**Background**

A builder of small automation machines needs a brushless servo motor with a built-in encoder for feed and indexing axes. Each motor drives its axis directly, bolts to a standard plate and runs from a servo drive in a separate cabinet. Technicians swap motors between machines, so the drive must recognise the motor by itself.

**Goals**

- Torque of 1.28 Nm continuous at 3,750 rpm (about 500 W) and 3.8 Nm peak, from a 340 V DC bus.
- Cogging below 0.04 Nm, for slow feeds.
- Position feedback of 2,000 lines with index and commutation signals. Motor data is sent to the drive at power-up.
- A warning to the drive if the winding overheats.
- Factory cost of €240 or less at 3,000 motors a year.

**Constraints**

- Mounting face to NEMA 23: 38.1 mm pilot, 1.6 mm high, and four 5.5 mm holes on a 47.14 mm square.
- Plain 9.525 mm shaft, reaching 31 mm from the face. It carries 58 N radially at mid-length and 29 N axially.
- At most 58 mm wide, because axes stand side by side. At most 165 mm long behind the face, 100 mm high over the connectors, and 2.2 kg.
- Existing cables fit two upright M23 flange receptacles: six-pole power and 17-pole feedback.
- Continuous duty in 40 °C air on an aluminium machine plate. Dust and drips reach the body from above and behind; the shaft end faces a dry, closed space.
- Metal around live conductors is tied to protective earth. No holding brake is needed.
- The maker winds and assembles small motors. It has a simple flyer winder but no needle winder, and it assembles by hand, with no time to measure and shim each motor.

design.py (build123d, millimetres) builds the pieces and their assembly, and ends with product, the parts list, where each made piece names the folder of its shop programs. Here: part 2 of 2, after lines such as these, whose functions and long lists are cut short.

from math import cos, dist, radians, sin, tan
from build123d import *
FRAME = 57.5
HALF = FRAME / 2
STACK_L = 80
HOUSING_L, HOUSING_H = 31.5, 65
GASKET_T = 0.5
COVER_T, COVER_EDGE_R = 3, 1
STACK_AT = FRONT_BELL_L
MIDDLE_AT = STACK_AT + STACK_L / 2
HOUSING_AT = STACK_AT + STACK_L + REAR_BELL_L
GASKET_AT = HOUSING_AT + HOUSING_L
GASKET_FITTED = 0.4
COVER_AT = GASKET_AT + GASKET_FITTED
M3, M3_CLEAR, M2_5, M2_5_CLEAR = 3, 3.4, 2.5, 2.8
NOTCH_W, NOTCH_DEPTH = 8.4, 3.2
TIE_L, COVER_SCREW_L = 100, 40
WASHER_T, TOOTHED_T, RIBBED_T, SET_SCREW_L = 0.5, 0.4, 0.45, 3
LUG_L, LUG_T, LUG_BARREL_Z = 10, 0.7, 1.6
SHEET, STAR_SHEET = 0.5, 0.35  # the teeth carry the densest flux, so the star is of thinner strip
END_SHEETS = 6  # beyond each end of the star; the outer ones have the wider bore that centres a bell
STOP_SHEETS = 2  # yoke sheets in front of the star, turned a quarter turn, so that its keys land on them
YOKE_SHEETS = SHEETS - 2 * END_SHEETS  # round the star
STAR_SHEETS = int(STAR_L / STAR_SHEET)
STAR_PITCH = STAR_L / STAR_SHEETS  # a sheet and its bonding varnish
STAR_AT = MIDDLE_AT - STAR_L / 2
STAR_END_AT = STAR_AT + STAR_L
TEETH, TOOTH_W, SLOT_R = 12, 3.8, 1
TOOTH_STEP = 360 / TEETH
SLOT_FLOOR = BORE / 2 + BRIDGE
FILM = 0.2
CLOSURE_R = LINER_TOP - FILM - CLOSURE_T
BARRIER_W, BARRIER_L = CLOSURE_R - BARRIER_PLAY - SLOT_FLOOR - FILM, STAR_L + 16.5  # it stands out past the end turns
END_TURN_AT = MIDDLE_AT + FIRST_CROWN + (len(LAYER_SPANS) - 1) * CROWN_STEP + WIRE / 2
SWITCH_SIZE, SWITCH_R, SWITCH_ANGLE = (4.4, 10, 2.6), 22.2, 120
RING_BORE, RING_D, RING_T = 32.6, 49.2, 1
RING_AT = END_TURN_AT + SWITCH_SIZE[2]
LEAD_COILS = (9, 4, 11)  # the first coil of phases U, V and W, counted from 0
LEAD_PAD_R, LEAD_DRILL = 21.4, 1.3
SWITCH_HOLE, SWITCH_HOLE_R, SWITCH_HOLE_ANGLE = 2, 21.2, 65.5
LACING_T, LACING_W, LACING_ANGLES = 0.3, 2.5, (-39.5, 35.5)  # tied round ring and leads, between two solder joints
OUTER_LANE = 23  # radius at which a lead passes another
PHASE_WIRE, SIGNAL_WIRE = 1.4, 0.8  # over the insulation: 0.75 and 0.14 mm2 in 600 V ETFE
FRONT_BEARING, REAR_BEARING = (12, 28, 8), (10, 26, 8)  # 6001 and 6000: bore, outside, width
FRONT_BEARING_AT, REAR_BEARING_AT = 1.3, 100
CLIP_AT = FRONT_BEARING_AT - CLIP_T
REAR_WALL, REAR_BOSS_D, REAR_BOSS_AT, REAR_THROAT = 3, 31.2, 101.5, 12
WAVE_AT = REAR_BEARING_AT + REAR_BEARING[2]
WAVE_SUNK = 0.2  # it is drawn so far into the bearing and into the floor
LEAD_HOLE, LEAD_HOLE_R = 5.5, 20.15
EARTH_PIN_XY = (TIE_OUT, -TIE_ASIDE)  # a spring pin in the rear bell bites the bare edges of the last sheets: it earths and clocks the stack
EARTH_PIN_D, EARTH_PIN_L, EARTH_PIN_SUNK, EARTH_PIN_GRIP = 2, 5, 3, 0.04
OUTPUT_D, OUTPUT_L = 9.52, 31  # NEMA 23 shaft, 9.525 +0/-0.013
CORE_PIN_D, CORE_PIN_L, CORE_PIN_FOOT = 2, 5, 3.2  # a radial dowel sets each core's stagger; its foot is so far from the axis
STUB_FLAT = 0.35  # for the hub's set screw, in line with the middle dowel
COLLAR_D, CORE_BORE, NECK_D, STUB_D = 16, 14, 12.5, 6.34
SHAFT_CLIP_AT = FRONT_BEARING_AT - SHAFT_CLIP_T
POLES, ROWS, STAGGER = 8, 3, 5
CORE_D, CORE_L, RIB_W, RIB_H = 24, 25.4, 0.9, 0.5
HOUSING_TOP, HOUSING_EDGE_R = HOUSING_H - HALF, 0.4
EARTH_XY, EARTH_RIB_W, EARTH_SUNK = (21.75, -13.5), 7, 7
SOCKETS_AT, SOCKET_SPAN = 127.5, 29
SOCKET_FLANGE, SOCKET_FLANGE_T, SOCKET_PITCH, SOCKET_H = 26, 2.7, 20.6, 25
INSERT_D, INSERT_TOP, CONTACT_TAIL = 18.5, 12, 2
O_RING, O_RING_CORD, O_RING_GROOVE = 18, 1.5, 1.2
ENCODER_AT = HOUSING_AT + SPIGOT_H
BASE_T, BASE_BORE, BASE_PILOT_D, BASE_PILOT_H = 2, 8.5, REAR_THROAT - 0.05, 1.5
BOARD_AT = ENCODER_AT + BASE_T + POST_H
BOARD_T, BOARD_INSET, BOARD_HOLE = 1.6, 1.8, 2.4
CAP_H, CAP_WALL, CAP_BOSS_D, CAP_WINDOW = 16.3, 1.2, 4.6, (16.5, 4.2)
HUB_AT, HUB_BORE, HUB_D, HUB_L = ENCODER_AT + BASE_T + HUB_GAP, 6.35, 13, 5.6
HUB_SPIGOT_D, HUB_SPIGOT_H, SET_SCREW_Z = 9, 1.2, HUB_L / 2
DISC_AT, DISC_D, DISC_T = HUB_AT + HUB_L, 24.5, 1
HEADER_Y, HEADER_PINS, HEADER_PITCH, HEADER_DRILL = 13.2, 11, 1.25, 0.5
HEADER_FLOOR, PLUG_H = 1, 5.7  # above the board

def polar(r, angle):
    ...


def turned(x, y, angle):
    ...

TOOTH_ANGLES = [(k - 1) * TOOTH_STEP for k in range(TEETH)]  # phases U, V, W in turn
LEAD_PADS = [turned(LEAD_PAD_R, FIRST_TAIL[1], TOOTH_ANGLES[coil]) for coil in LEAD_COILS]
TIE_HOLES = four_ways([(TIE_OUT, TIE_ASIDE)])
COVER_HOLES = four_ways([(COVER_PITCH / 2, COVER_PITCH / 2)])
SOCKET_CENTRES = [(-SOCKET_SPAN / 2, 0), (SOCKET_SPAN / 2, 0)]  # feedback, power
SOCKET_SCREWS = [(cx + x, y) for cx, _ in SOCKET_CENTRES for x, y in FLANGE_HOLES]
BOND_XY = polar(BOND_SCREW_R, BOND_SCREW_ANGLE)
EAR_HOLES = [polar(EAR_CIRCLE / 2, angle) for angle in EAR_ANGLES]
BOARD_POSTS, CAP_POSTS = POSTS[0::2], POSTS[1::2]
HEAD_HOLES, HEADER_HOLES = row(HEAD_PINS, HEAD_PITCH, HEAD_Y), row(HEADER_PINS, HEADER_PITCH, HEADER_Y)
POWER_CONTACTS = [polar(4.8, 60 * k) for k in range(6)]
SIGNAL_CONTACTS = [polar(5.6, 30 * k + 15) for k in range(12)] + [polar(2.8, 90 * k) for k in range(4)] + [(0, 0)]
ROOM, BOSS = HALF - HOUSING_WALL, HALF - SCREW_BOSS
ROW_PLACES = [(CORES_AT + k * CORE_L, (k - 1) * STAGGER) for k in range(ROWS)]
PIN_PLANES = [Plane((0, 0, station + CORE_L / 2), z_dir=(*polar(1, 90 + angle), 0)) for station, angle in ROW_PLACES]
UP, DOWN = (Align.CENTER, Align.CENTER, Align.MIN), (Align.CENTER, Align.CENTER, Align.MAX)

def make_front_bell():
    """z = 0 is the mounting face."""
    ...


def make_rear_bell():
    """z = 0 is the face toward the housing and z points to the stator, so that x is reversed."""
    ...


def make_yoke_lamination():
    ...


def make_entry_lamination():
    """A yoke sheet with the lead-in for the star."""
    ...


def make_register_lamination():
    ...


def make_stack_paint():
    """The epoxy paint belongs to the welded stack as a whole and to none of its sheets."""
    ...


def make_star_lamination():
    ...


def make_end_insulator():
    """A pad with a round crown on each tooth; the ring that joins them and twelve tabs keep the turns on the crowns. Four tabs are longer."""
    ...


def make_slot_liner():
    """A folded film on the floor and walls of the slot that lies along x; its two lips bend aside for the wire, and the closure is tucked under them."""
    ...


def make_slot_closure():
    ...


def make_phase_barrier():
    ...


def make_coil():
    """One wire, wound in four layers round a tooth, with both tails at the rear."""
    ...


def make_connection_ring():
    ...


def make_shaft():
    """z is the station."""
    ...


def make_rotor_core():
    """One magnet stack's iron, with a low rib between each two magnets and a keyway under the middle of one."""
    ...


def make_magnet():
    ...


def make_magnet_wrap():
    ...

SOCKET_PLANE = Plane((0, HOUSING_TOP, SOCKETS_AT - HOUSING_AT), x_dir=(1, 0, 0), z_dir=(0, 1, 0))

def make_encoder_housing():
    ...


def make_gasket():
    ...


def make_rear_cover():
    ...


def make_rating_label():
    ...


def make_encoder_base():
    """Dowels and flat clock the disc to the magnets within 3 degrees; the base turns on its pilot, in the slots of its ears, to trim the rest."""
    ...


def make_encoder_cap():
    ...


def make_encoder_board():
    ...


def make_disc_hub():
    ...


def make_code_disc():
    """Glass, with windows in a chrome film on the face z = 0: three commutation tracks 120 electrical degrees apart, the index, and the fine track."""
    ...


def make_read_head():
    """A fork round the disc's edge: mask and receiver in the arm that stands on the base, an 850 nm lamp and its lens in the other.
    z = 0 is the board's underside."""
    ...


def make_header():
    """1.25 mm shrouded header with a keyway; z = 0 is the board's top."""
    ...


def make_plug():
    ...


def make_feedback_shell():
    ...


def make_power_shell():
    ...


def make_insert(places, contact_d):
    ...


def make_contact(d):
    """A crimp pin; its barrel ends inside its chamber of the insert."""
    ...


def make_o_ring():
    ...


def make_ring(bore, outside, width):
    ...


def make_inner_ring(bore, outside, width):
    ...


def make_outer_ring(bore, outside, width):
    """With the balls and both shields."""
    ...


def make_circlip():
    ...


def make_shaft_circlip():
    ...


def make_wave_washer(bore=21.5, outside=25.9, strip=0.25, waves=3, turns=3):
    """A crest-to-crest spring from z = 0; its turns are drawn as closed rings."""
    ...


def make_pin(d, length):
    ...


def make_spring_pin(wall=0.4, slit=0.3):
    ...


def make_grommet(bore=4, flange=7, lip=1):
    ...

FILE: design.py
def make_lacing():
    """A loop round the connection ring and the leads that lie on it; z = 0 is the ring's underside."""
    inner, outer, over = RING_BORE / 2 - 0.05, RING_D / 2, RING_T + PHASE_WIRE
    with BuildPart() as tape:
        with BuildSketch(Plane.XZ):
            bundle = Polygon((inner, 0), (outer, 0), (outer, RING_T), (OUTER_LANE + PHASE_WIRE / 4, over), (LEAD_PAD_R, over), (inner, RING_T), align=None)
            offset(amount=LACING_T)
            add(bundle, mode=Mode.SUBTRACT)
        extrude(amount=LACING_W / 2, both=True)
    return tape.part


def make_thermal_switch():
    with BuildPart() as switch:
        Box(*SWITCH_SIZE, align=UP)
        fillet(switch.edges().filter_by(Axis.Y), 0.5)
    return switch.part


def make_toothed_washer():
    with BuildPart() as washer:
        add(make_ring(3.2, 6, TOOTHED_T))
        with PolarLocations(3, 8):
            Box(1.4, 0.7, 1, mode=Mode.SUBTRACT)
    return washer.part


def make_earth_lug():
    with BuildPart() as lug:
        with BuildSketch():
            Circle(2.8)
            Rectangle(2.6, LUG_L, align=(Align.CENTER, Align.MIN))
            Circle(1.6, mode=Mode.SUBTRACT)
        extrude(amount=LUG_T)
        with Locations(Plane((0, LUG_L, LUG_BARREL_Z), z_dir=(0, 1, 0))):
            Cylinder(1.5, 5, align=DOWN)
            Cylinder(0.75, 5, align=DOWN, mode=Mode.SUBTRACT)
    return lug.part


def make_screw(d, length, head_d, head_h, rim_h, top_d, key=None, tip=None):
    """The head rises from a rim of rim_h in an arc to a top of top_d, with a hexagon socket for key or else a cross recess."""
    point = (0.2, tip - length) if tip else (0.38 * d, 0.12 * d - length)
    with BuildPart() as screw:
        with BuildSketch(Plane.XZ):
            with BuildLine():
                Polyline((top_d / 2, head_h), (0, head_h), (0, -length), (point[0], -length), (d / 2, point[1]), (d / 2, 0), (head_d / 2, 0), (head_d / 2, rim_h))
                SagittaArc((top_d / 2, head_h), (head_d / 2, rim_h), 0.18 * (head_h - rim_h))
            make_face()
        revolve(axis=Axis.Z)
        with BuildSketch(Plane.XY.offset(head_h)):
            if key:
                RegularPolygon(key / 2, 6, major_radius=False)
            else:
                Rectangle(0.9 * d, 0.22 * d)
                Rectangle(0.22 * d, 0.9 * d)
        extrude(amount=-0.55 * head_h, mode=Mode.SUBTRACT)
    return screw.part


def make_set_screw():
    with BuildPart() as screw:
        Cylinder(M3 / 2, SET_SCREW_L, align=DOWN)
        chamfer(screw.edges().group_by(Axis.Z)[0], 0.36)
        with BuildSketch():
            RegularPolygon(0.75, 6, major_radius=False)
        extrude(amount=-1.2, mode=Mode.SUBTRACT)
    return screw.part


# ---------------------------------------------------------------- Places
SHAFT_LINE = Location(Plane((0, 0, HALF), x_dir=(0, 1, 0), z_dir=(1, 0, 0)))
SLOT_ANGLES = [angle + TOOTH_STEP / 2 for angle in TOOTH_ANGLES]
MAGNET_PLACES = [(station + CORE_L / 2, angle + k * 360 / POLES) for station, angle in ROW_PLACES for k in range(POLES)]  # north and south in turn
EARTH_AT = GASKET_AT - EARTH_SUNK
TOOTHED_PLACES = [(EARTH_AT, *EARTH_XY), (ENCODER_AT, *BOND_XY), *[(NOTCH_DEPTH, x, y) for x, y in TIE_HOLES],
                  *[(COVER_AT + COVER_T, x, y) for x, y in COVER_HOLES]]
# (x, y, station, the angle at which the barrel points): the incoming earth, then the two ends of the bonding lead
LUG_PLACES = [(*EARTH_XY, EARTH_AT + TOOTHED_T, 90), (*EARTH_XY, EARTH_AT + TOOTHED_T + LUG_T, 210), (*BOND_XY, ENCODER_AT + TOOTHED_T, 190)]


def at(station, x=0, y=0, angle=0):
    """A place on the shaft line, turned about it by angle."""
    return SHAFT_LINE * Rot(0, 0, angle) * Pos(x, y, station)


TOP = at(HOUSING_AT) * Location(SOCKET_PLANE)
FEEDBACK, POWER = (TOP * Pos(*centre) for centre in SOCKET_CENTRES)


# ---------------------------------------------------------------- Wiring
REARWARD, FORWARD, UPWARD = (0, 0, 1), (0, 0, -1), (0, 1, 0)
LOOP_AT, LOOP_Y, LOOP_R = 130.5, 3, 5
LEAD_BEND_R = 3 * PHASE_WIRE


def wire(d, colour, *points):
    """A lead through points (x, y, station, direction)."""
    return {"d": d, "finish": f"{colour} plastic", "through": [["stator", [s, x, HALF + y], [way[2], way[0], way[1]]] for x, y, s, way in points]}


def contact_end(side, place):
    """The mouth of a crimp barrel under the feedback (0) or power (1) receptacle."""
    return SOCKET_CENTRES[side][0] + place[0], HOUSING_TOP - CONTACT_TAIL, SOCKETS_AT - place[1]


def into_contact(side, place):
    x, y, station = contact_end(side, place)
    return [(x, ROOM, station, UPWARD), (x, y, station, UPWARD)]


def through_grommet(x, y):
    return [(LEAD_HOLE_R + x, y, station, REARWARD) for station in (RING_AT + RING_T + PHASE_WIRE / 2 + LEAD_BEND_R, ENCODER_AT + 1)]


def service_loop(x):
    """Slack beside the encoder, so that a receptacle lifts far enough for its contacts to be put in or taken out."""
    return [(x, LOOP_Y - LOOP_R, LOOP_AT, REARWARD), (x, LOOP_Y, LOOP_AT + LOOP_R, UPWARD), (x, LOOP_Y + LOOP_R, LOOP_AT, FORWARD)]


def lug_end(lug, way=1):
    """The mouth of a lug's barrel, leaving it (1) or entering it (-1)."""
    x, y, station, angle = LUG_PLACES[lug]
    dx, dy = polar(1, angle)
    return x + LUG_L * dx, y + LUG_L * dy, station + LUG_BARREL_Z, (way * dx, way * dy, 0)


def round_ring(r, angle, height, way, climb=0):
    """A point so high above the connection ring, heading round it anticlockwise (1) or clockwise (-1)."""
    return (*polar(r, angle), RING_AT + RING_T + height, (*polar(way, angle + 90), climb))


def phase_lead(phase, colour, tie, r, in_grommet, lane, contact):
    """From its pad along the ring at radius r, under a lacing tape and through the grommet to the power receptacle."""
    x, _, station = contact_end(1, POWER_CONTACTS[contact])
    angle, way = TOOTH_ANGLES[LEAD_COILS[phase]], -1 if tie else 1
    run = (LACING_ANGLES[tie] - angle + 180) % 360 - 180
    lying, out = RING_AT + RING_T + PHASE_WIRE / 2, (r - LEAD_HOLE_R) / 3
    return wire(PHASE_WIRE, colour, (*LEAD_PADS[phase], lying, (*polar(way, angle + 90), 0)),
                *[round_ring(r, angle + share * run, PHASE_WIRE / 2, way) for share in (0.4, 1)],
                (LEAD_HOLE_R + in_grommet[0] + out, in_grommet[1] - way * LEAD_BEND_R, lying, (-out, way * LEAD_BEND_R, 0)),
                *through_grommet(*in_grommet), *service_loop(lane),
                (lane - 1, 14, min(station, LOOP_AT - LOOP_R), ((x - lane) / 15, 1, 0)), *into_contact(1, POWER_CONTACTS[contact]))


def thermal_lead(side, contact):
    """From the switch under the ring, up through its hole, under a lacing tape and through the grommet to the feedback receptacle."""
    aside, below = side * SIGNAL_WIRE / 2, -RING_T - SWITCH_SIZE[2] / 2
    start, r = turned(SWITCH_R + aside, -SWITCH_SIZE[1] / 2, SWITCH_ANGLE), SWITCH_HOLE_R + aside
    x, y, station = contact_end(0, SIGNAL_CONTACTS[contact])
    lane, level = 17.7 + 0.5 * side, ENCODER_AT + 6.5 - 0.5 * side
    return wire(SIGNAL_WIRE, "yellow", (*start, RING_AT + RING_T + below, (*polar(1, SWITCH_ANGLE - 90), 0)),
                round_ring(r, SWITCH_HOLE_ANGLE + 11, below, -1), round_ring(r, SWITCH_HOLE_ANGLE, -RING_T / 2, -1, 1.3),
                round_ring(r, SWITCH_HOLE_ANGLE - 8, SIGNAL_WIRE, -1), round_ring(r, LACING_ANGLES[1], SIGNAL_WIRE, -1),
                (*polar(r - 1.9, 12), RING_AT + RING_T + 1.7, (-0.05, -1, 0.15)),
                *through_grommet(-1.35, 0.5 * side), *service_loop(lane), (lane, 16, level, (-0.3, 1, 0)), (10, 23, level, (-1, 0, 0)),
                (x + 5, 23, station, (-1, 0, 0)), (x, 28, station, UPWARD), (x, y, station, UPWARD))


def encoder_lead(pin, colour, contact):
    """From the plug in a slack loop under the cover to the feedback receptacle."""
    x, y = HEADER_HOLES[pin]
    end_x, end_y, station = contact_end(0, SIGNAL_CONTACTS[contact])
    return wire(SIGNAL_WIRE, colour, *[(x, y, BOARD_AT + BOARD_T + z, REARWARD) for z in (HEADER_FLOOR, PLUG_H)],
                (x - 3.5, y + 3.5, GASKET_AT - 3.3, (-1, 1, 0)),
                (end_x + 1.5, 22.5, station + 4.5, (-0.5, 0.4, -1)), (end_x, 28.5, station, UPWARD), (end_x, end_y, station, UPWARD))


# ---------------------------------------------------------------- Names and steps
def copies(name, count):
    return [f"{name}-{k + 1}" for k in range(count)]


def long_screw(head, length, finish, grams):
    """A motor through-bolt: an M3 screw beyond the ISO lengths, threaded at its end."""
    return {"bought": f"{head} head through-bolt M3 x {length}", "material": "stainless steel 304", "finish": finish, "grams": grams,
            "threads": [{"male": True, "d": M3, "pitch": 0.5, "from": [0, 0, 18 - length], "to": [0, 0, -length]}]}


def put(names, way=(1, 0, 0), travel=20):
    """A step of the order; unless it is told otherwise, the piece comes from the rear."""
    return {"put": [names] if isinstance(names, str) else names, "from": list(way), "travel": travel}


def from_outside(names, angles, travel=12):
    return [put(name, (0, *polar(1, angle)), travel) for name, angle in zip(names, angles)]


if __name__ == "__main__":
    yoke_sheet, register_sheet, star_sheet = make_yoke_lamination(), make_register_lamination(), make_star_lamination()
    insulator, liner, closure, barrier, coil = make_end_insulator(), make_slot_liner(), make_slot_closure(), make_phase_barrier(), make_coil()
    core, magnet, o_ring, lacing = make_rotor_core(), make_magnet(), make_o_ring(), make_lacing()
    signal_contact, power_contact = make_contact(1), make_contact(2)
    tie_screw, earth_screw, bond_screw = (make_screw(M3, length, 5.6, 2.4, 1.08, 3.2) for length in (TIE_L, 8, 5))
    toothed_washer, lug = make_toothed_washer(), make_earth_lug()
    cover_screw = make_screw(M3, COVER_SCREW_L, 5.7, 1.65, 0.4, 2.6, key=2)
    flange_screw = make_screw(M2_5, 8, 4.5, 2.5, 2.25, 4.1, key=2)
    flange_washer = make_ring(2.7, 4.8, RIBBED_T)  # small enough to clear the neck of the feedback receptacle
    ear_screw, ear_washer = make_screw(M2_5, 6, 5, 2.1, 0.94, 2.9), make_ring(2.7, 6, WASHER_T)
    board_screw, cap_screw = (make_screw(2.2, length, 4.2, 1.8, 1.06, 2.8, tip=1.76) for length in (6.5, 9.5))
    core_pin = make_pin(CORE_PIN_D, CORE_PIN_L)
    front_registers = END_SHEETS - STOP_SHEETS
    register_stations = [STACK_AT + k * SHEET for k in range(front_registers)] + [STAR_END_AT + k * SHEET for k in range(1, END_SHEETS)]

    assembly = Compound(children=[
        at(0) * make_front_bell(),  # Front bell-1
        at(HOUSING_AT) * Rot(0, 180, 0) * make_rear_bell(),  # Rear bell-1
        *[at(station) * register_sheet for station in register_stations],  # Register lamination
        *[at(STAR_AT + k * SHEET, angle=90 if k < 0 else 0) * yoke_sheet for k in range(-STOP_SHEETS, YOKE_SHEETS)],  # Yoke lamination
        at(STAR_END_AT) * make_entry_lamination(),  # Entry lamination-1
        at(STACK_AT) * make_stack_paint(),  # Stack paint-1
        *[at(STAR_AT + k * STAR_PITCH) * star_sheet for k in range(STAR_SHEETS)],  # Star lamination
        at(STAR_AT) * Rot(0, 180, 0) * insulator,  # End insulator-1
        at(STAR_END_AT) * insulator,  # End insulator-2
        *[at(MIDDLE_AT, angle=a) * liner for a in SLOT_ANGLES],  # Slot liner
        *[at(MIDDLE_AT, angle=a) * coil for a in TOOTH_ANGLES],  # Coil
        *[at(MIDDLE_AT, SLOT_FLOOR + FILM + BARRIER_W / 2, FILM / 2, a) * Location(Plane.XZ) * barrier for a in SLOT_ANGLES],  # Phase barrier
        *[at(MIDDLE_AT, CLOSURE_R, 0, a) * Location(Plane.YZ) * closure for a in SLOT_ANGLES],  # Slot closure
        at(RING_AT) * make_connection_ring(),  # Connection ring-1
        *[at(RING_AT, angle=a) * lacing for a in LACING_ANGLES],  # Lacing tape
        at(END_TURN_AT, SWITCH_R, 0, SWITCH_ANGLE) * make_thermal_switch(),  # Thermal switch-1
        *[at(NOTCH_DEPTH, x, y) * Rot(0, 180, 0) * tie_screw for x, y in TIE_HOLES],  # Tie screw
        at(STACK_AT + STACK_L + EARTH_PIN_SUNK - EARTH_PIN_L, *EARTH_PIN_XY) * make_spring_pin(),  # Earth pin-1
        at(0) * make_shaft(),  # Shaft-1
        *[at(0) * Location(plane.offset(CORE_PIN_FOOT)) * core_pin for plane in PIN_PLANES],  # Core pin
        *[at(station, angle=a) * core for station, a in ROW_PLACES],  # Rotor core
        *[at(station, angle=a) * magnet for station, a in MAGNET_PLACES],  # Magnet
        at(MIDDLE_AT) * make_magnet_wrap(),  # Magnet wrap-1
        at(FRONT_BEARING_AT) * make_inner_ring(*FRONT_BEARING),  # Front bearing inner ring-1
        at(FRONT_BEARING_AT) * make_outer_ring(*FRONT_BEARING),  # Front bearing outer ring-1
        at(REAR_BEARING_AT) * make_inner_ring(*REAR_BEARING),  # Rear bearing inner ring-1
        at(REAR_BEARING_AT) * make_outer_ring(*REAR_BEARING),  # Rear bearing outer ring-1
        at(CLIP_AT) * make_circlip(),  # Circlip-1
        at(SHAFT_CLIP_AT) * make_shaft_circlip(),  # Shaft circlip-1
        at(WAVE_AT - WAVE_SUNK) * make_wave_washer(),  # Wave washer-1
        at(HOUSING_AT - REAR_WALL, LEAD_HOLE_R) * make_grommet(),  # Grommet-1
        at(ENCODER_AT) * make_encoder_base(),  # Encoder base-1
        *[at(ENCODER_AT + BASE_T, x, y) * ear_washer for x, y in EAR_HOLES],  # Encoder washer
        *[at(ENCODER_AT + BASE_T + WASHER_T, x, y) * ear_screw for x, y in EAR_HOLES],  # Encoder screw
        at(HUB_AT) * make_disc_hub(),  # Disc hub-1
        at(HUB_AT + SET_SCREW_Z, 0, STUB_D / 2 - STUB_FLAT + SET_SCREW_L) * Rot(-90, 0, 0) * make_set_screw(),  # Set screw-1
        at(DISC_AT) * make_code_disc(),  # Code disc-1
        at(BOARD_AT) * make_encoder_board(),  # Encoder board-1
        at(BOARD_AT) * make_read_head(),  # Read head-1
        at(BOARD_AT + BOARD_T, 0, HEADER_Y) * make_header(),  # Encoder header-1
        at(BOARD_AT + BOARD_T, 0, HEADER_Y) * make_plug(),  # Encoder plug-1
        *[at(BOARD_AT + BOARD_T, x, y) * board_screw for x, y in BOARD_POSTS],  # Board screw
        at(ENCODER_AT + BASE_T) * make_encoder_cap(),  # Encoder cap-1
        *[at(ENCODER_AT + BASE_T + CAP_H, x, y) * cap_screw for x, y in CAP_POSTS],  # Cap screw
        at(HOUSING_AT) * make_encoder_housing(),  # Encoder housing-1
        *[at(*place) * toothed_washer for place in TOOTHED_PLACES],  # Toothed washer
        *[at(station, x, y) * Rot(0, 0, angle - 90) * lug for x, y, station, angle in LUG_PLACES],  # Earth lug
        at(EARTH_AT + TOOTHED_T + 2 * LUG_T, *EARTH_XY) * earth_screw,  # Earth screw-1
        at(ENCODER_AT + TOOTHED_T + LUG_T, *BOND_XY) * bond_screw,  # Earth bond screw-1
        *[seat * Pos(0, 0, O_RING_GROOVE / 2) * o_ring for seat in (FEEDBACK, POWER)],  # Flange seal
        FEEDBACK * make_feedback_shell(),  # Feedback receptacle-1
        FEEDBACK * make_insert(SIGNAL_CONTACTS, 1),  # Feedback insert-1
        *[FEEDBACK * Pos(x, y) * signal_contact for x, y in SIGNAL_CONTACTS],  # Feedback contact
        POWER * make_power_shell(),  # Power receptacle-1
        POWER * make_insert(POWER_CONTACTS, 2),  # Power insert-1
        *[POWER * Pos(x, y) * power_contact for x, y in POWER_CONTACTS],  # Power contact
        *[TOP * Pos(x, y, SOCKET_FLANGE_T) * flange_washer for x, y in SOCKET_SCREWS],  # Flange washer
        *[TOP * Pos(x, y, SOCKET_FLANGE_T + RIBBED_T) * flange_screw for x, y in SOCKET_SCREWS],  # Flange screw
        at(GASKET_AT - (GASKET_T - GASKET_FITTED) / 2) * make_gasket(),  # Gasket-1
        at(COVER_AT) * make_rear_cover(),  # Rear cover-1
        *[at(COVER_AT + COVER_T + TOOTHED_T, x, y) * cover_screw for x, y in COVER_HOLES],  # Cover screw
        at(HOUSING_AT + HOUSING_L / 2, HALF) * Rot(0, 90, 0) * make_rating_label(),  # Rating label-1
    ])

    ends = copies("Register lamination", len(register_stations))
    yokes, stars = copies("Yoke lamination", STOP_SHEETS + YOKE_SHEETS), copies("Star lamination", STAR_SHEETS)
    outer_stack = [*ends[:front_registers], *yokes, "Entry lamination-1", *ends[front_registers:]]
    liners, coils, barriers, closures = (copies(name, TEETH) for name in ("Slot liner", "Coil", "Phase barrier", "Slot closure"))
    cores, core_pins, magnets = copies("Rotor core", ROWS), copies("Core pin", ROWS), copies("Magnet", ROWS * POLES)
    feedback_unit = f"M23 flange receptacle, holes on a {SOCKET_PITCH} square, signal, 17 crimp pins, 60 V 7 A"
    power_unit = f"M23 flange receptacle, holes on a {SOCKET_PITCH} square, power, 6 crimp pins, 630 V 28 A"
    front_bearing, rear_bearing = ({"bought": f"ball bearing {size}-2Z/C3", "material": "bearing steel 100Cr6", "finish": "steel"} for size in (6001, 6000))
    from_front, from_above = (-1, 0, 0), (0, 0, 1)

    product = {
        "name": "Brushless servo motor, NEMA 23, with self-identifying encoder",
        "yearly": 3000,
        "pieces": {
            "Front bell": {"folder": "front_bell", "material": "aluminium A380", "finish": "#16161e paint"},
            "Rear bell": {"folder": "rear_bell", "material": "aluminium A380", "finish": "#16161e paint"},
            # The strip for the laminations is bought annealed and insulated, the star's with a bonding varnish
            "Register lamination": {"folder": "register_lamination", "material": "electrical steel M400-50A", "finish": "steel"},
            "Yoke lamination": {"folder": "yoke_lamination", "material": "electrical steel M400-50A", "finish": "steel"},
            "Entry lamination": {"folder": "entry_lamination", "material": "electrical steel M400-50A", "finish": "steel"},
            "Star lamination": {"folder": "star_lamination", "material": "electrical steel M270-35A", "finish": "steel"},
            "End insulator": {"folder": "end_insulator", "material": "PPS-GF40", "finish": "#e8e0c8 plastic"},
            # The slot film is ordered with a thermal rating of 155 C or more, above the thermal switch
            "Slot liner": {"folder": "slot_liner", "material": "PEEK", "finish": "#c9b58f plastic", "flexible": True},  # springy film of 0.2
            "Coil": {"folder": "coil", "material": "copper", "finish": "copper", "flexible": True},
            "Phase barrier": {"folder": "phase_barrier", "material": "PEEK", "finish": "#c9b58f plastic"},
            "Slot closure": {"folder": "slot_closure", "material": "PEEK", "finish": "#c9b58f plastic"},
            "Connection ring": {"folder": "connection_ring", "material": "FR4", "finish": "green plastic"},
            "Shaft": {"folder": "shaft", "material": "stainless steel 420", "finish": "stainless steel"},
            "Rotor core": {"folder": "rotor_core", "material": "sintered steel", "finish": "steel"},
            "Encoder base": {"folder": "encoder_base", "material": "PBT-GF30 V0", "finish": "black plastic"},
            "Encoder cap": {"folder": "encoder_cap", "material": "PBT-GF30 V0", "finish": "black plastic"},
            "Encoder board": {"folder": "encoder_board", "material": "FR4", "finish": "green plastic"},
            "Disc hub": {"folder": "disc_hub", "material": "aluminium 6061-T6", "finish": "aluminium"},
            "Encoder housing": {"folder": "encoder_housing", "material": "aluminium 6063-T6", "finish": "#16161e anodised"},
            "Gasket": {"folder": "gasket", "material": "silicone", "finish": "black rubber"},
            # The cover's paint is masked under its four toothed washers; threads in housing and rear bell are cut after anodising and painting
            "Rear cover": {"folder": "rear_cover", "material": "aluminium 5052-H32", "finish": "#f7bd0c paint"},
            "Rating label": {"folder": "rating_label", "material": "PET", "finish": "white plastic"},
            "Stack paint": {"bought": "yellow epoxy coating resin, cured on the stack", "material": "resin", "finish": "#f7bd0c paint", "grams": 5},
            "Magnet": {"bought": "arc magnet NdFeB N42SH, crowned, R12 x 2.5 x 25", "material": "NdFeB", "finish": "nickel", "grams": 3.4},
            "Magnet wrap": {"bought": "glass fibre banding tape with epoxy, 0.15", "material": "glass fibre", "finish": "#c9b777 plastic", "grams": 2},
            "Lacing tape": {"bought": "polyester lacing tape 2.5 x 0.3", "material": "fabric", "finish": "white plastic", "grams": 0.02},
            "Thermal switch": {"bought": "thermal switch 140 C, normally closed, 250 V 2.5 A, sleeved", "finish": "white plastic", "grams": 1},
            "Front bearing inner ring": {**front_bearing, "grams": 6},
            "Front bearing outer ring": {**front_bearing, "grams": 16},
            "Rear bearing inner ring": {**rear_bearing, "grams": 5},
            "Rear bearing outer ring": {**rear_bearing, "grams": 14},
            "Core pin": {"bought": f"ISO2338 {CORE_PIN_D}x{CORE_PIN_L}"},
            "Earth pin": {"bought": f"slotted spring pin ISO 8752 {EARTH_PIN_D} x {EARTH_PIN_L}", "material": "stainless spring steel 301", "finish": "stainless steel", "grams": 0.08},
            "Circlip": {"bought": "circlip DIN 472 28 x 1.2", "material": "spring steel", "finish": "blackened steel", "grams": 1.8, "flexible": True},
            "Shaft circlip": {"bought": "circlip DIN 471 12 x 1", "material": "spring steel", "finish": "blackened steel", "grams": 0.5, "flexible": True},
            "Wave washer": {"bought": "crest-to-crest wave spring for a 26 bore, 3 turns, 6.6 free, 40 N at 3.0", "material": "spring steel", "finish": "blackened steel", "grams": 1, "flexible": True},
            "Grommet": {"bought": "grommet, bore 4, for a 5.5 hole", "material": "silicone", "finish": "black rubber", "grams": 0.2},
            "Code disc": {"bought": "chrome-on-glass code disc, 2000 lines, index and 8-pole commutation tracks", "material": "glass", "finish": "chrome", "grams": 1},
            "Read head": {"bought": "optical encoder read head, 6 channels, 5 V 40 mA, rated 115 C", "finish": "black plastic", "grams": 1.5},

            "Encoder header": {"bought": "header Molex PicoBlade 53047-1110, 11 pins, 1 A, rated 105 C", "material": "PA6", "finish": "#e8e0c8 plastic", "grams": 0.3},
            "Encoder plug": {"bought": "plug Molex PicoBlade 51021-1100 with crimp contacts, 1 A, rated 105 C", "material": "PA6", "finish": "white plastic", "grams": 0.3},
            "Feedback receptacle": {"bought": feedback_unit, "material": "zinc", "finish": "nickel", "grams": 26},
            "Feedback insert": {"bought": feedback_unit, "material": "PBT-GF30 V0", "finish": "black plastic", "grams": 4},
            "Feedback contact": {"bought": feedback_unit, "material": "brass C360", "finish": "gold", "grams": 0.3},
            "Power receptacle": {"bought": power_unit, "material": "zinc", "finish": "nickel", "grams": 26},
            "Power insert": {"bought": power_unit, "material": "PBT-GF30 V0", "finish": "black plastic", "grams": 4},
            "Power contact": {"bought": power_unit, "material": "brass C360", "finish": "gold", "grams": 0.9},
            "Flange seal": {"bought": "ORING 18x1.5", "material": "rubber FKM"},
            "Earth lug": {"bought": "crimp ring terminal M3, 0.75 mm2", "material": "copper", "finish": "tin", "grams": 0.4},
            "Toothed washer": {"bought": "toothed washer DIN 6797 A 3.2", "material": "spring steel", "finish": "zinc steel", "grams": 0.05},
            "Earth screw": {"bought": "ISO7045 M3x8"},
            "Earth bond screw": {"bought": "ISO7045 M3x5"},
            "Tie screw": long_screw("pan", TIE_L, "stainless steel", 5.9),
            "Cover screw": long_screw("button", COVER_SCREW_L, "blackened steel", 2.5),
            "Flange screw": {"bought": "ISO4762 M2.5x8", "finish": "stainless steel"},
            "Flange washer": {"bought": "ribbed conical lock washer M2.5, 2.7 x 4.8 x 0.45", "material": "spring steel", "finish": "zinc steel", "grams": 0.04},
            "Encoder screw": {"bought": "ISO7045 M2.5x6"},
            "Encoder washer": {"bought": "ISO7089 M2.5"},
            "Set screw": {"bought": "ISO4026 M3x3"},
            "Board screw": {"bought": "TAPPING 2.2x6.5"},
            "Cap screw": {"bought": "TAPPING 2.2x9.5"},
        },
        "bodies": {
            "stator": ["Front bell-1"],
            "rotor": ["Shaft-1", *core_pins, *cores, *magnets, "Magnet wrap-1", "Front bearing inner ring-1", "Rear bearing inner ring-1", "Shaft circlip-1",
                      "Disc hub-1", "Set screw-1", "Code disc-1"],
        },
        "joins": [
            # Four laser seams, one in each corner recess and flush under the paint, make the outer stack one conductor
            *[[a, b, "weld"] for a, b in zip(outer_stack, outer_stack[1:])],
            *[[a, b, "glue"] for a, b in zip(stars, stars[1:])],  # bonding varnish, baked on a ground arbor
            ["Stack paint-1", yokes[0], "glue"],
            *[[star, yokes[STOP_SHEETS + int((k + 0.5) * STAR_PITCH / SHEET)], "press"] for k, star in enumerate(stars)],  # shrunk together
            ["Earth pin-1", "Rear bell-1", "press"], ["Earth pin-1", ends[-1], "press"],
            *[[name, "Connection ring-1", "solder"] for name in coils],
            # The impregnating varnish bonds end insulators, liners, coils, barriers, closures, the tied lacing and the thermal switch
            ["End insulator-1", stars[0], "glue"], ["End insulator-2", stars[-1], "glue"],
            *[[name, "End insulator-2", "glue"] for name in liners],
            *[[a, b, "glue"] for names in (coils, barriers, closures) for a, b in zip(names, liners)],
            *[[name, "Connection ring-1", "glue"] for name in copies("Lacing tape", 2)],
            ["Thermal switch-1", coils[TOOTH_ANGLES.index(SWITCH_ANGLE)], "glue"],
            *[[name, "Shaft-1", "press"] for name in (*core_pins, "Front bearing inner ring-1", "Rear bearing inner ring-1")],
            *[[name, "Shaft-1", "glue"] for name in cores],  # retaining compound for 175 C
            *[[name, cores[k // POLES], "glue"] for k, name in enumerate(magnets)],
            *[["Magnet wrap-1", name, "glue"] for name in magnets],
            ["Code disc-1", "Disc hub-1", "glue"],
            ["Read head-1", "Encoder board-1", "solder"], ["Encoder header-1", "Encoder board-1", "solder"],
            ["Encoder plug-1", "Encoder header-1", "press"],  # a friction lock that is pulled apart by hand
            ["Rating label-1", "Encoder housing-1", "glue"],
        ],
        "joints": [{"name": "shaft", "type": "hinge", "on": "stator", "moves": "rotor", "at": [0, 0, HALF], "axis": [1, 0, 0]}],
        "drives": [{"joint": "shaft", "by": [stars[STAR_SHEETS // 2], magnets[POLES]], "rated": 1.28, "peak": 3.8, "speed": 3750 * 6, "brake": False}],
        "tools": [{"on": "Shaft-1", "at": [-OUTPUT_L / 2, 0, HALF], "payload_kg": 5.9}],
        # Power: three phases from the external drive's 340 V bus, 3.1 A rated and 9.6 A peak, by the power receptacle and 0.75 mm2 leads
        #   to the connection ring, whose inner layers put every third coil in series and make the star point. Fuses and current limit are the drive's.
        # Earth: from the power receptacle by a 0.75 mm2 lead to the housing's bare rib, and on by a second lead to the rear bell's bare face.
        #   From there the spring pin reaches the welded stack, in which every star sheet is gripped by its bare edges, and the four tie screws
        #   (dry threads, toothed washers on bare seats, 0.003 ohm together) reach the front bell.
        #   The cover screws earth the cover to the rear bell, and the flange screws the receptacle shells to the housing, in dry threads too.
        # Encoder: 5 V, 250 mA at most, from the drive by the feedback receptacle and the plug, with A, B and index pairs and three Hall or data lines.
        # Thermal switch: two leads to the feedback receptacle and so to the drive's fault input. The stop button acts on the drive; there is no brake or fan.
        "cables": [
            phase_lead(0, "red", 0, OUTER_LANE, (1.15, 0), 23.4, 0),
            phase_lead(1, "white", 1, OUTER_LANE, (0.1, 1.1), 19.8, 2),
            phase_lead(2, "black", 0, LEAD_PAD_R, (0.1, -1.1), 21.6, 1),
            wire(PHASE_WIRE, "green", lug_end(0), *into_contact(1, POWER_CONTACTS[5])),
            wire(PHASE_WIRE, "green", lug_end(1), (1, -22.6, 131, (-0.7, 0, -1)), (-5.5, -22.8, 120.5, FORWARD), lug_end(2, -1)),
            thermal_lead(-1, 1), thermal_lead(1, 2),
            *[encoder_lead(pin, colour, contact) for pin, (colour, contact) in enumerate([
                ("red", 5), ("black", 6), ("white", 7), ("grey", 14), ("#c8a878", 8), ("blue", 16), ("orange", 15), ("brown", 9), ("#7a3fa0", 12), ("#e58fb0", 10), ("#3fb5b0", 11)])],
        ],
        "order": [
            {"group": "wound star", "steps": [
                *[put(name, travel=2) for name in stars],
                put("End insulator-1", from_front), put("End insulator-2"),
                *from_outside(liners, SLOT_ANGLES),
                *[{"put": [name], "in_place": "wound"} for name in coils],
                *from_outside(barriers, SLOT_ANGLES), *from_outside(closures, SLOT_ANGLES, 4)]},
            {"group": "wound stator", "steps": [
                *[put(name, travel=2) for name in outer_stack],  # welded on an expanding arbor
                put("@wound star", travel=95),  # held by its bore on a keyed arbor, it sinks into the hot yoke without force
                put("Thermal switch-1"), put("Connection ring-1", travel=30),
                {"put": copies("Lacing tape", 2), "in_place": "tied"},
                {"put": ["Stack paint-1"], "in_place": "poured"}]},
            {"group": "magnet rotor", "steps": [
                put("Shaft-1"),
                *[step for pin, name, (_, angle) in zip(core_pins, cores, ROW_PLACES) for step in (*from_outside([pin], [90 + angle]), put(name, travel=110))],
                *from_outside(magnets, [angle for _, angle in MAGNET_PLACES]),
                {"put": ["Magnet wrap-1"], "in_place": "wound"},
                put(["Rear bearing inner ring-1", "Rear bearing outer ring-1"], travel=30)]},
            {"group": "front end", "steps": [
                put("Front bell-1"), put(["Front bearing inner ring-1", "Front bearing outer ring-1"], from_front), put("Circlip-1", from_front),
                put("@magnet rotor", travel=55), put("Shaft circlip-1", from_front, 40)]},
            {"group": "disc", "steps": [put("Disc hub-1"), put("Code disc-1")]},
            {"group": "reader", "steps": [put("Read head-1"), put("@disc", from_above)]},
            {"group": "board", "steps": [put("Encoder board-1"), put("Encoder header-1")]},
            # The read head's pins are soldered last, so that its pegs alone place it
            {"group": "encoder", "steps": [put("Encoder base-1"), put("@reader"), put("@board", travel=35), put(copies("Board screw", 2), travel=50)]},
            {"put": ["Rear bell-1"]},  # it lies with its pocket up
            put("Grommet-1"), put("Earth pin-1", from_front), put("Wave washer-1", from_front, 25),
            put("@wound stator", from_front, 50),  # both its joints take a film of flange sealant, not drawn, clear of tie holes and spring pin
            put("@front end", from_front, 220),  # the shaft goes down between centres, the lower one through the rear bell, against the magnets' pull
            put(copies("Toothed washer", len(TOOTHED_PLACES))[2:6], from_front, 230), put(copies("Tie screw", 4), from_front, 340),
            put("@encoder", travel=30), put(copies("Encoder washer", 2), travel=40), put(copies("Encoder screw", 2), travel=50),
            put("Set screw-1", from_above, 30),  # on the flat, with the hub on its feeler; the base is then trimmed to the back EMF
            put("Encoder cap-1", travel=100), put(copies("Cap screw", 2), travel=115),
            put("Toothed washer-2", travel=20), put("Earth lug-3", travel=30), put("Earth bond screw-1", travel=40),
            put("Encoder housing-1", travel=150),  # on a film of flange sealant that is not drawn, clear of the cover screws' threads
            # The leads come up through the two bores, and their contacts go into the receptacles before these are screwed down
            put(copies("Flange seal", 2), from_above, 10),
            put(["Feedback receptacle-1", "Feedback insert-1", *copies("Feedback contact", len(SIGNAL_CONTACTS))], from_above),
            put(["Power receptacle-1", "Power insert-1", *copies("Power contact", len(POWER_CONTACTS))], from_above),
            put(copies("Flange washer", 8), from_above, 40), put(copies("Flange screw", 8), from_above, 50),
            put("Toothed washer-1", travel=160), put("Earth lug-1", travel=163), put("Earth lug-2", travel=166), put("Earth screw-1", travel=176),
            put("Encoder plug-1", travel=175), put("Gasket-1", travel=185), put("Rear cover-1", travel=200),
            put(copies("Toothed washer", len(TOOTHED_PLACES))[6:], travel=205), put(copies("Cover screw", 4), travel=255),
            put("Rating label-1", (0, 1, 0)),
        ],
        "show": [{"move": {"shaft": 90}, "seconds": 1}, {"move": {"shaft": -90}, "seconds": 1}, {"move": {"shaft": 1080}, "seconds": 3, "steady": True},
                 {"move": {"shaft": 720}, "seconds": 1}],
        "carries": [{"on": ["Shaft-1"], "newtons": 58}],
        "stands": False,
        "mounted": ["Front bell-1"],
        "spec": {
            "size": [179, FRAME, 90],
            "grams": 1900,
            "volts": 340, "watts": 500,
            "mates": [["Front bell-1", "NEMA 23"]],
            "loads": [{"on": "Shaft-1", "newtons": 58, "way": [0, 0, -1], "at": [-OUTPUT_L / 2, 0, HALF]},
                      {"on": "Shaft-1", "newtons": 29, "way": [1, 0, 0], "at": [-OUTPUT_L, 0, HALF]},
                      {"joint": "shaft", "newton_metres": 3.8}],
        },
    }
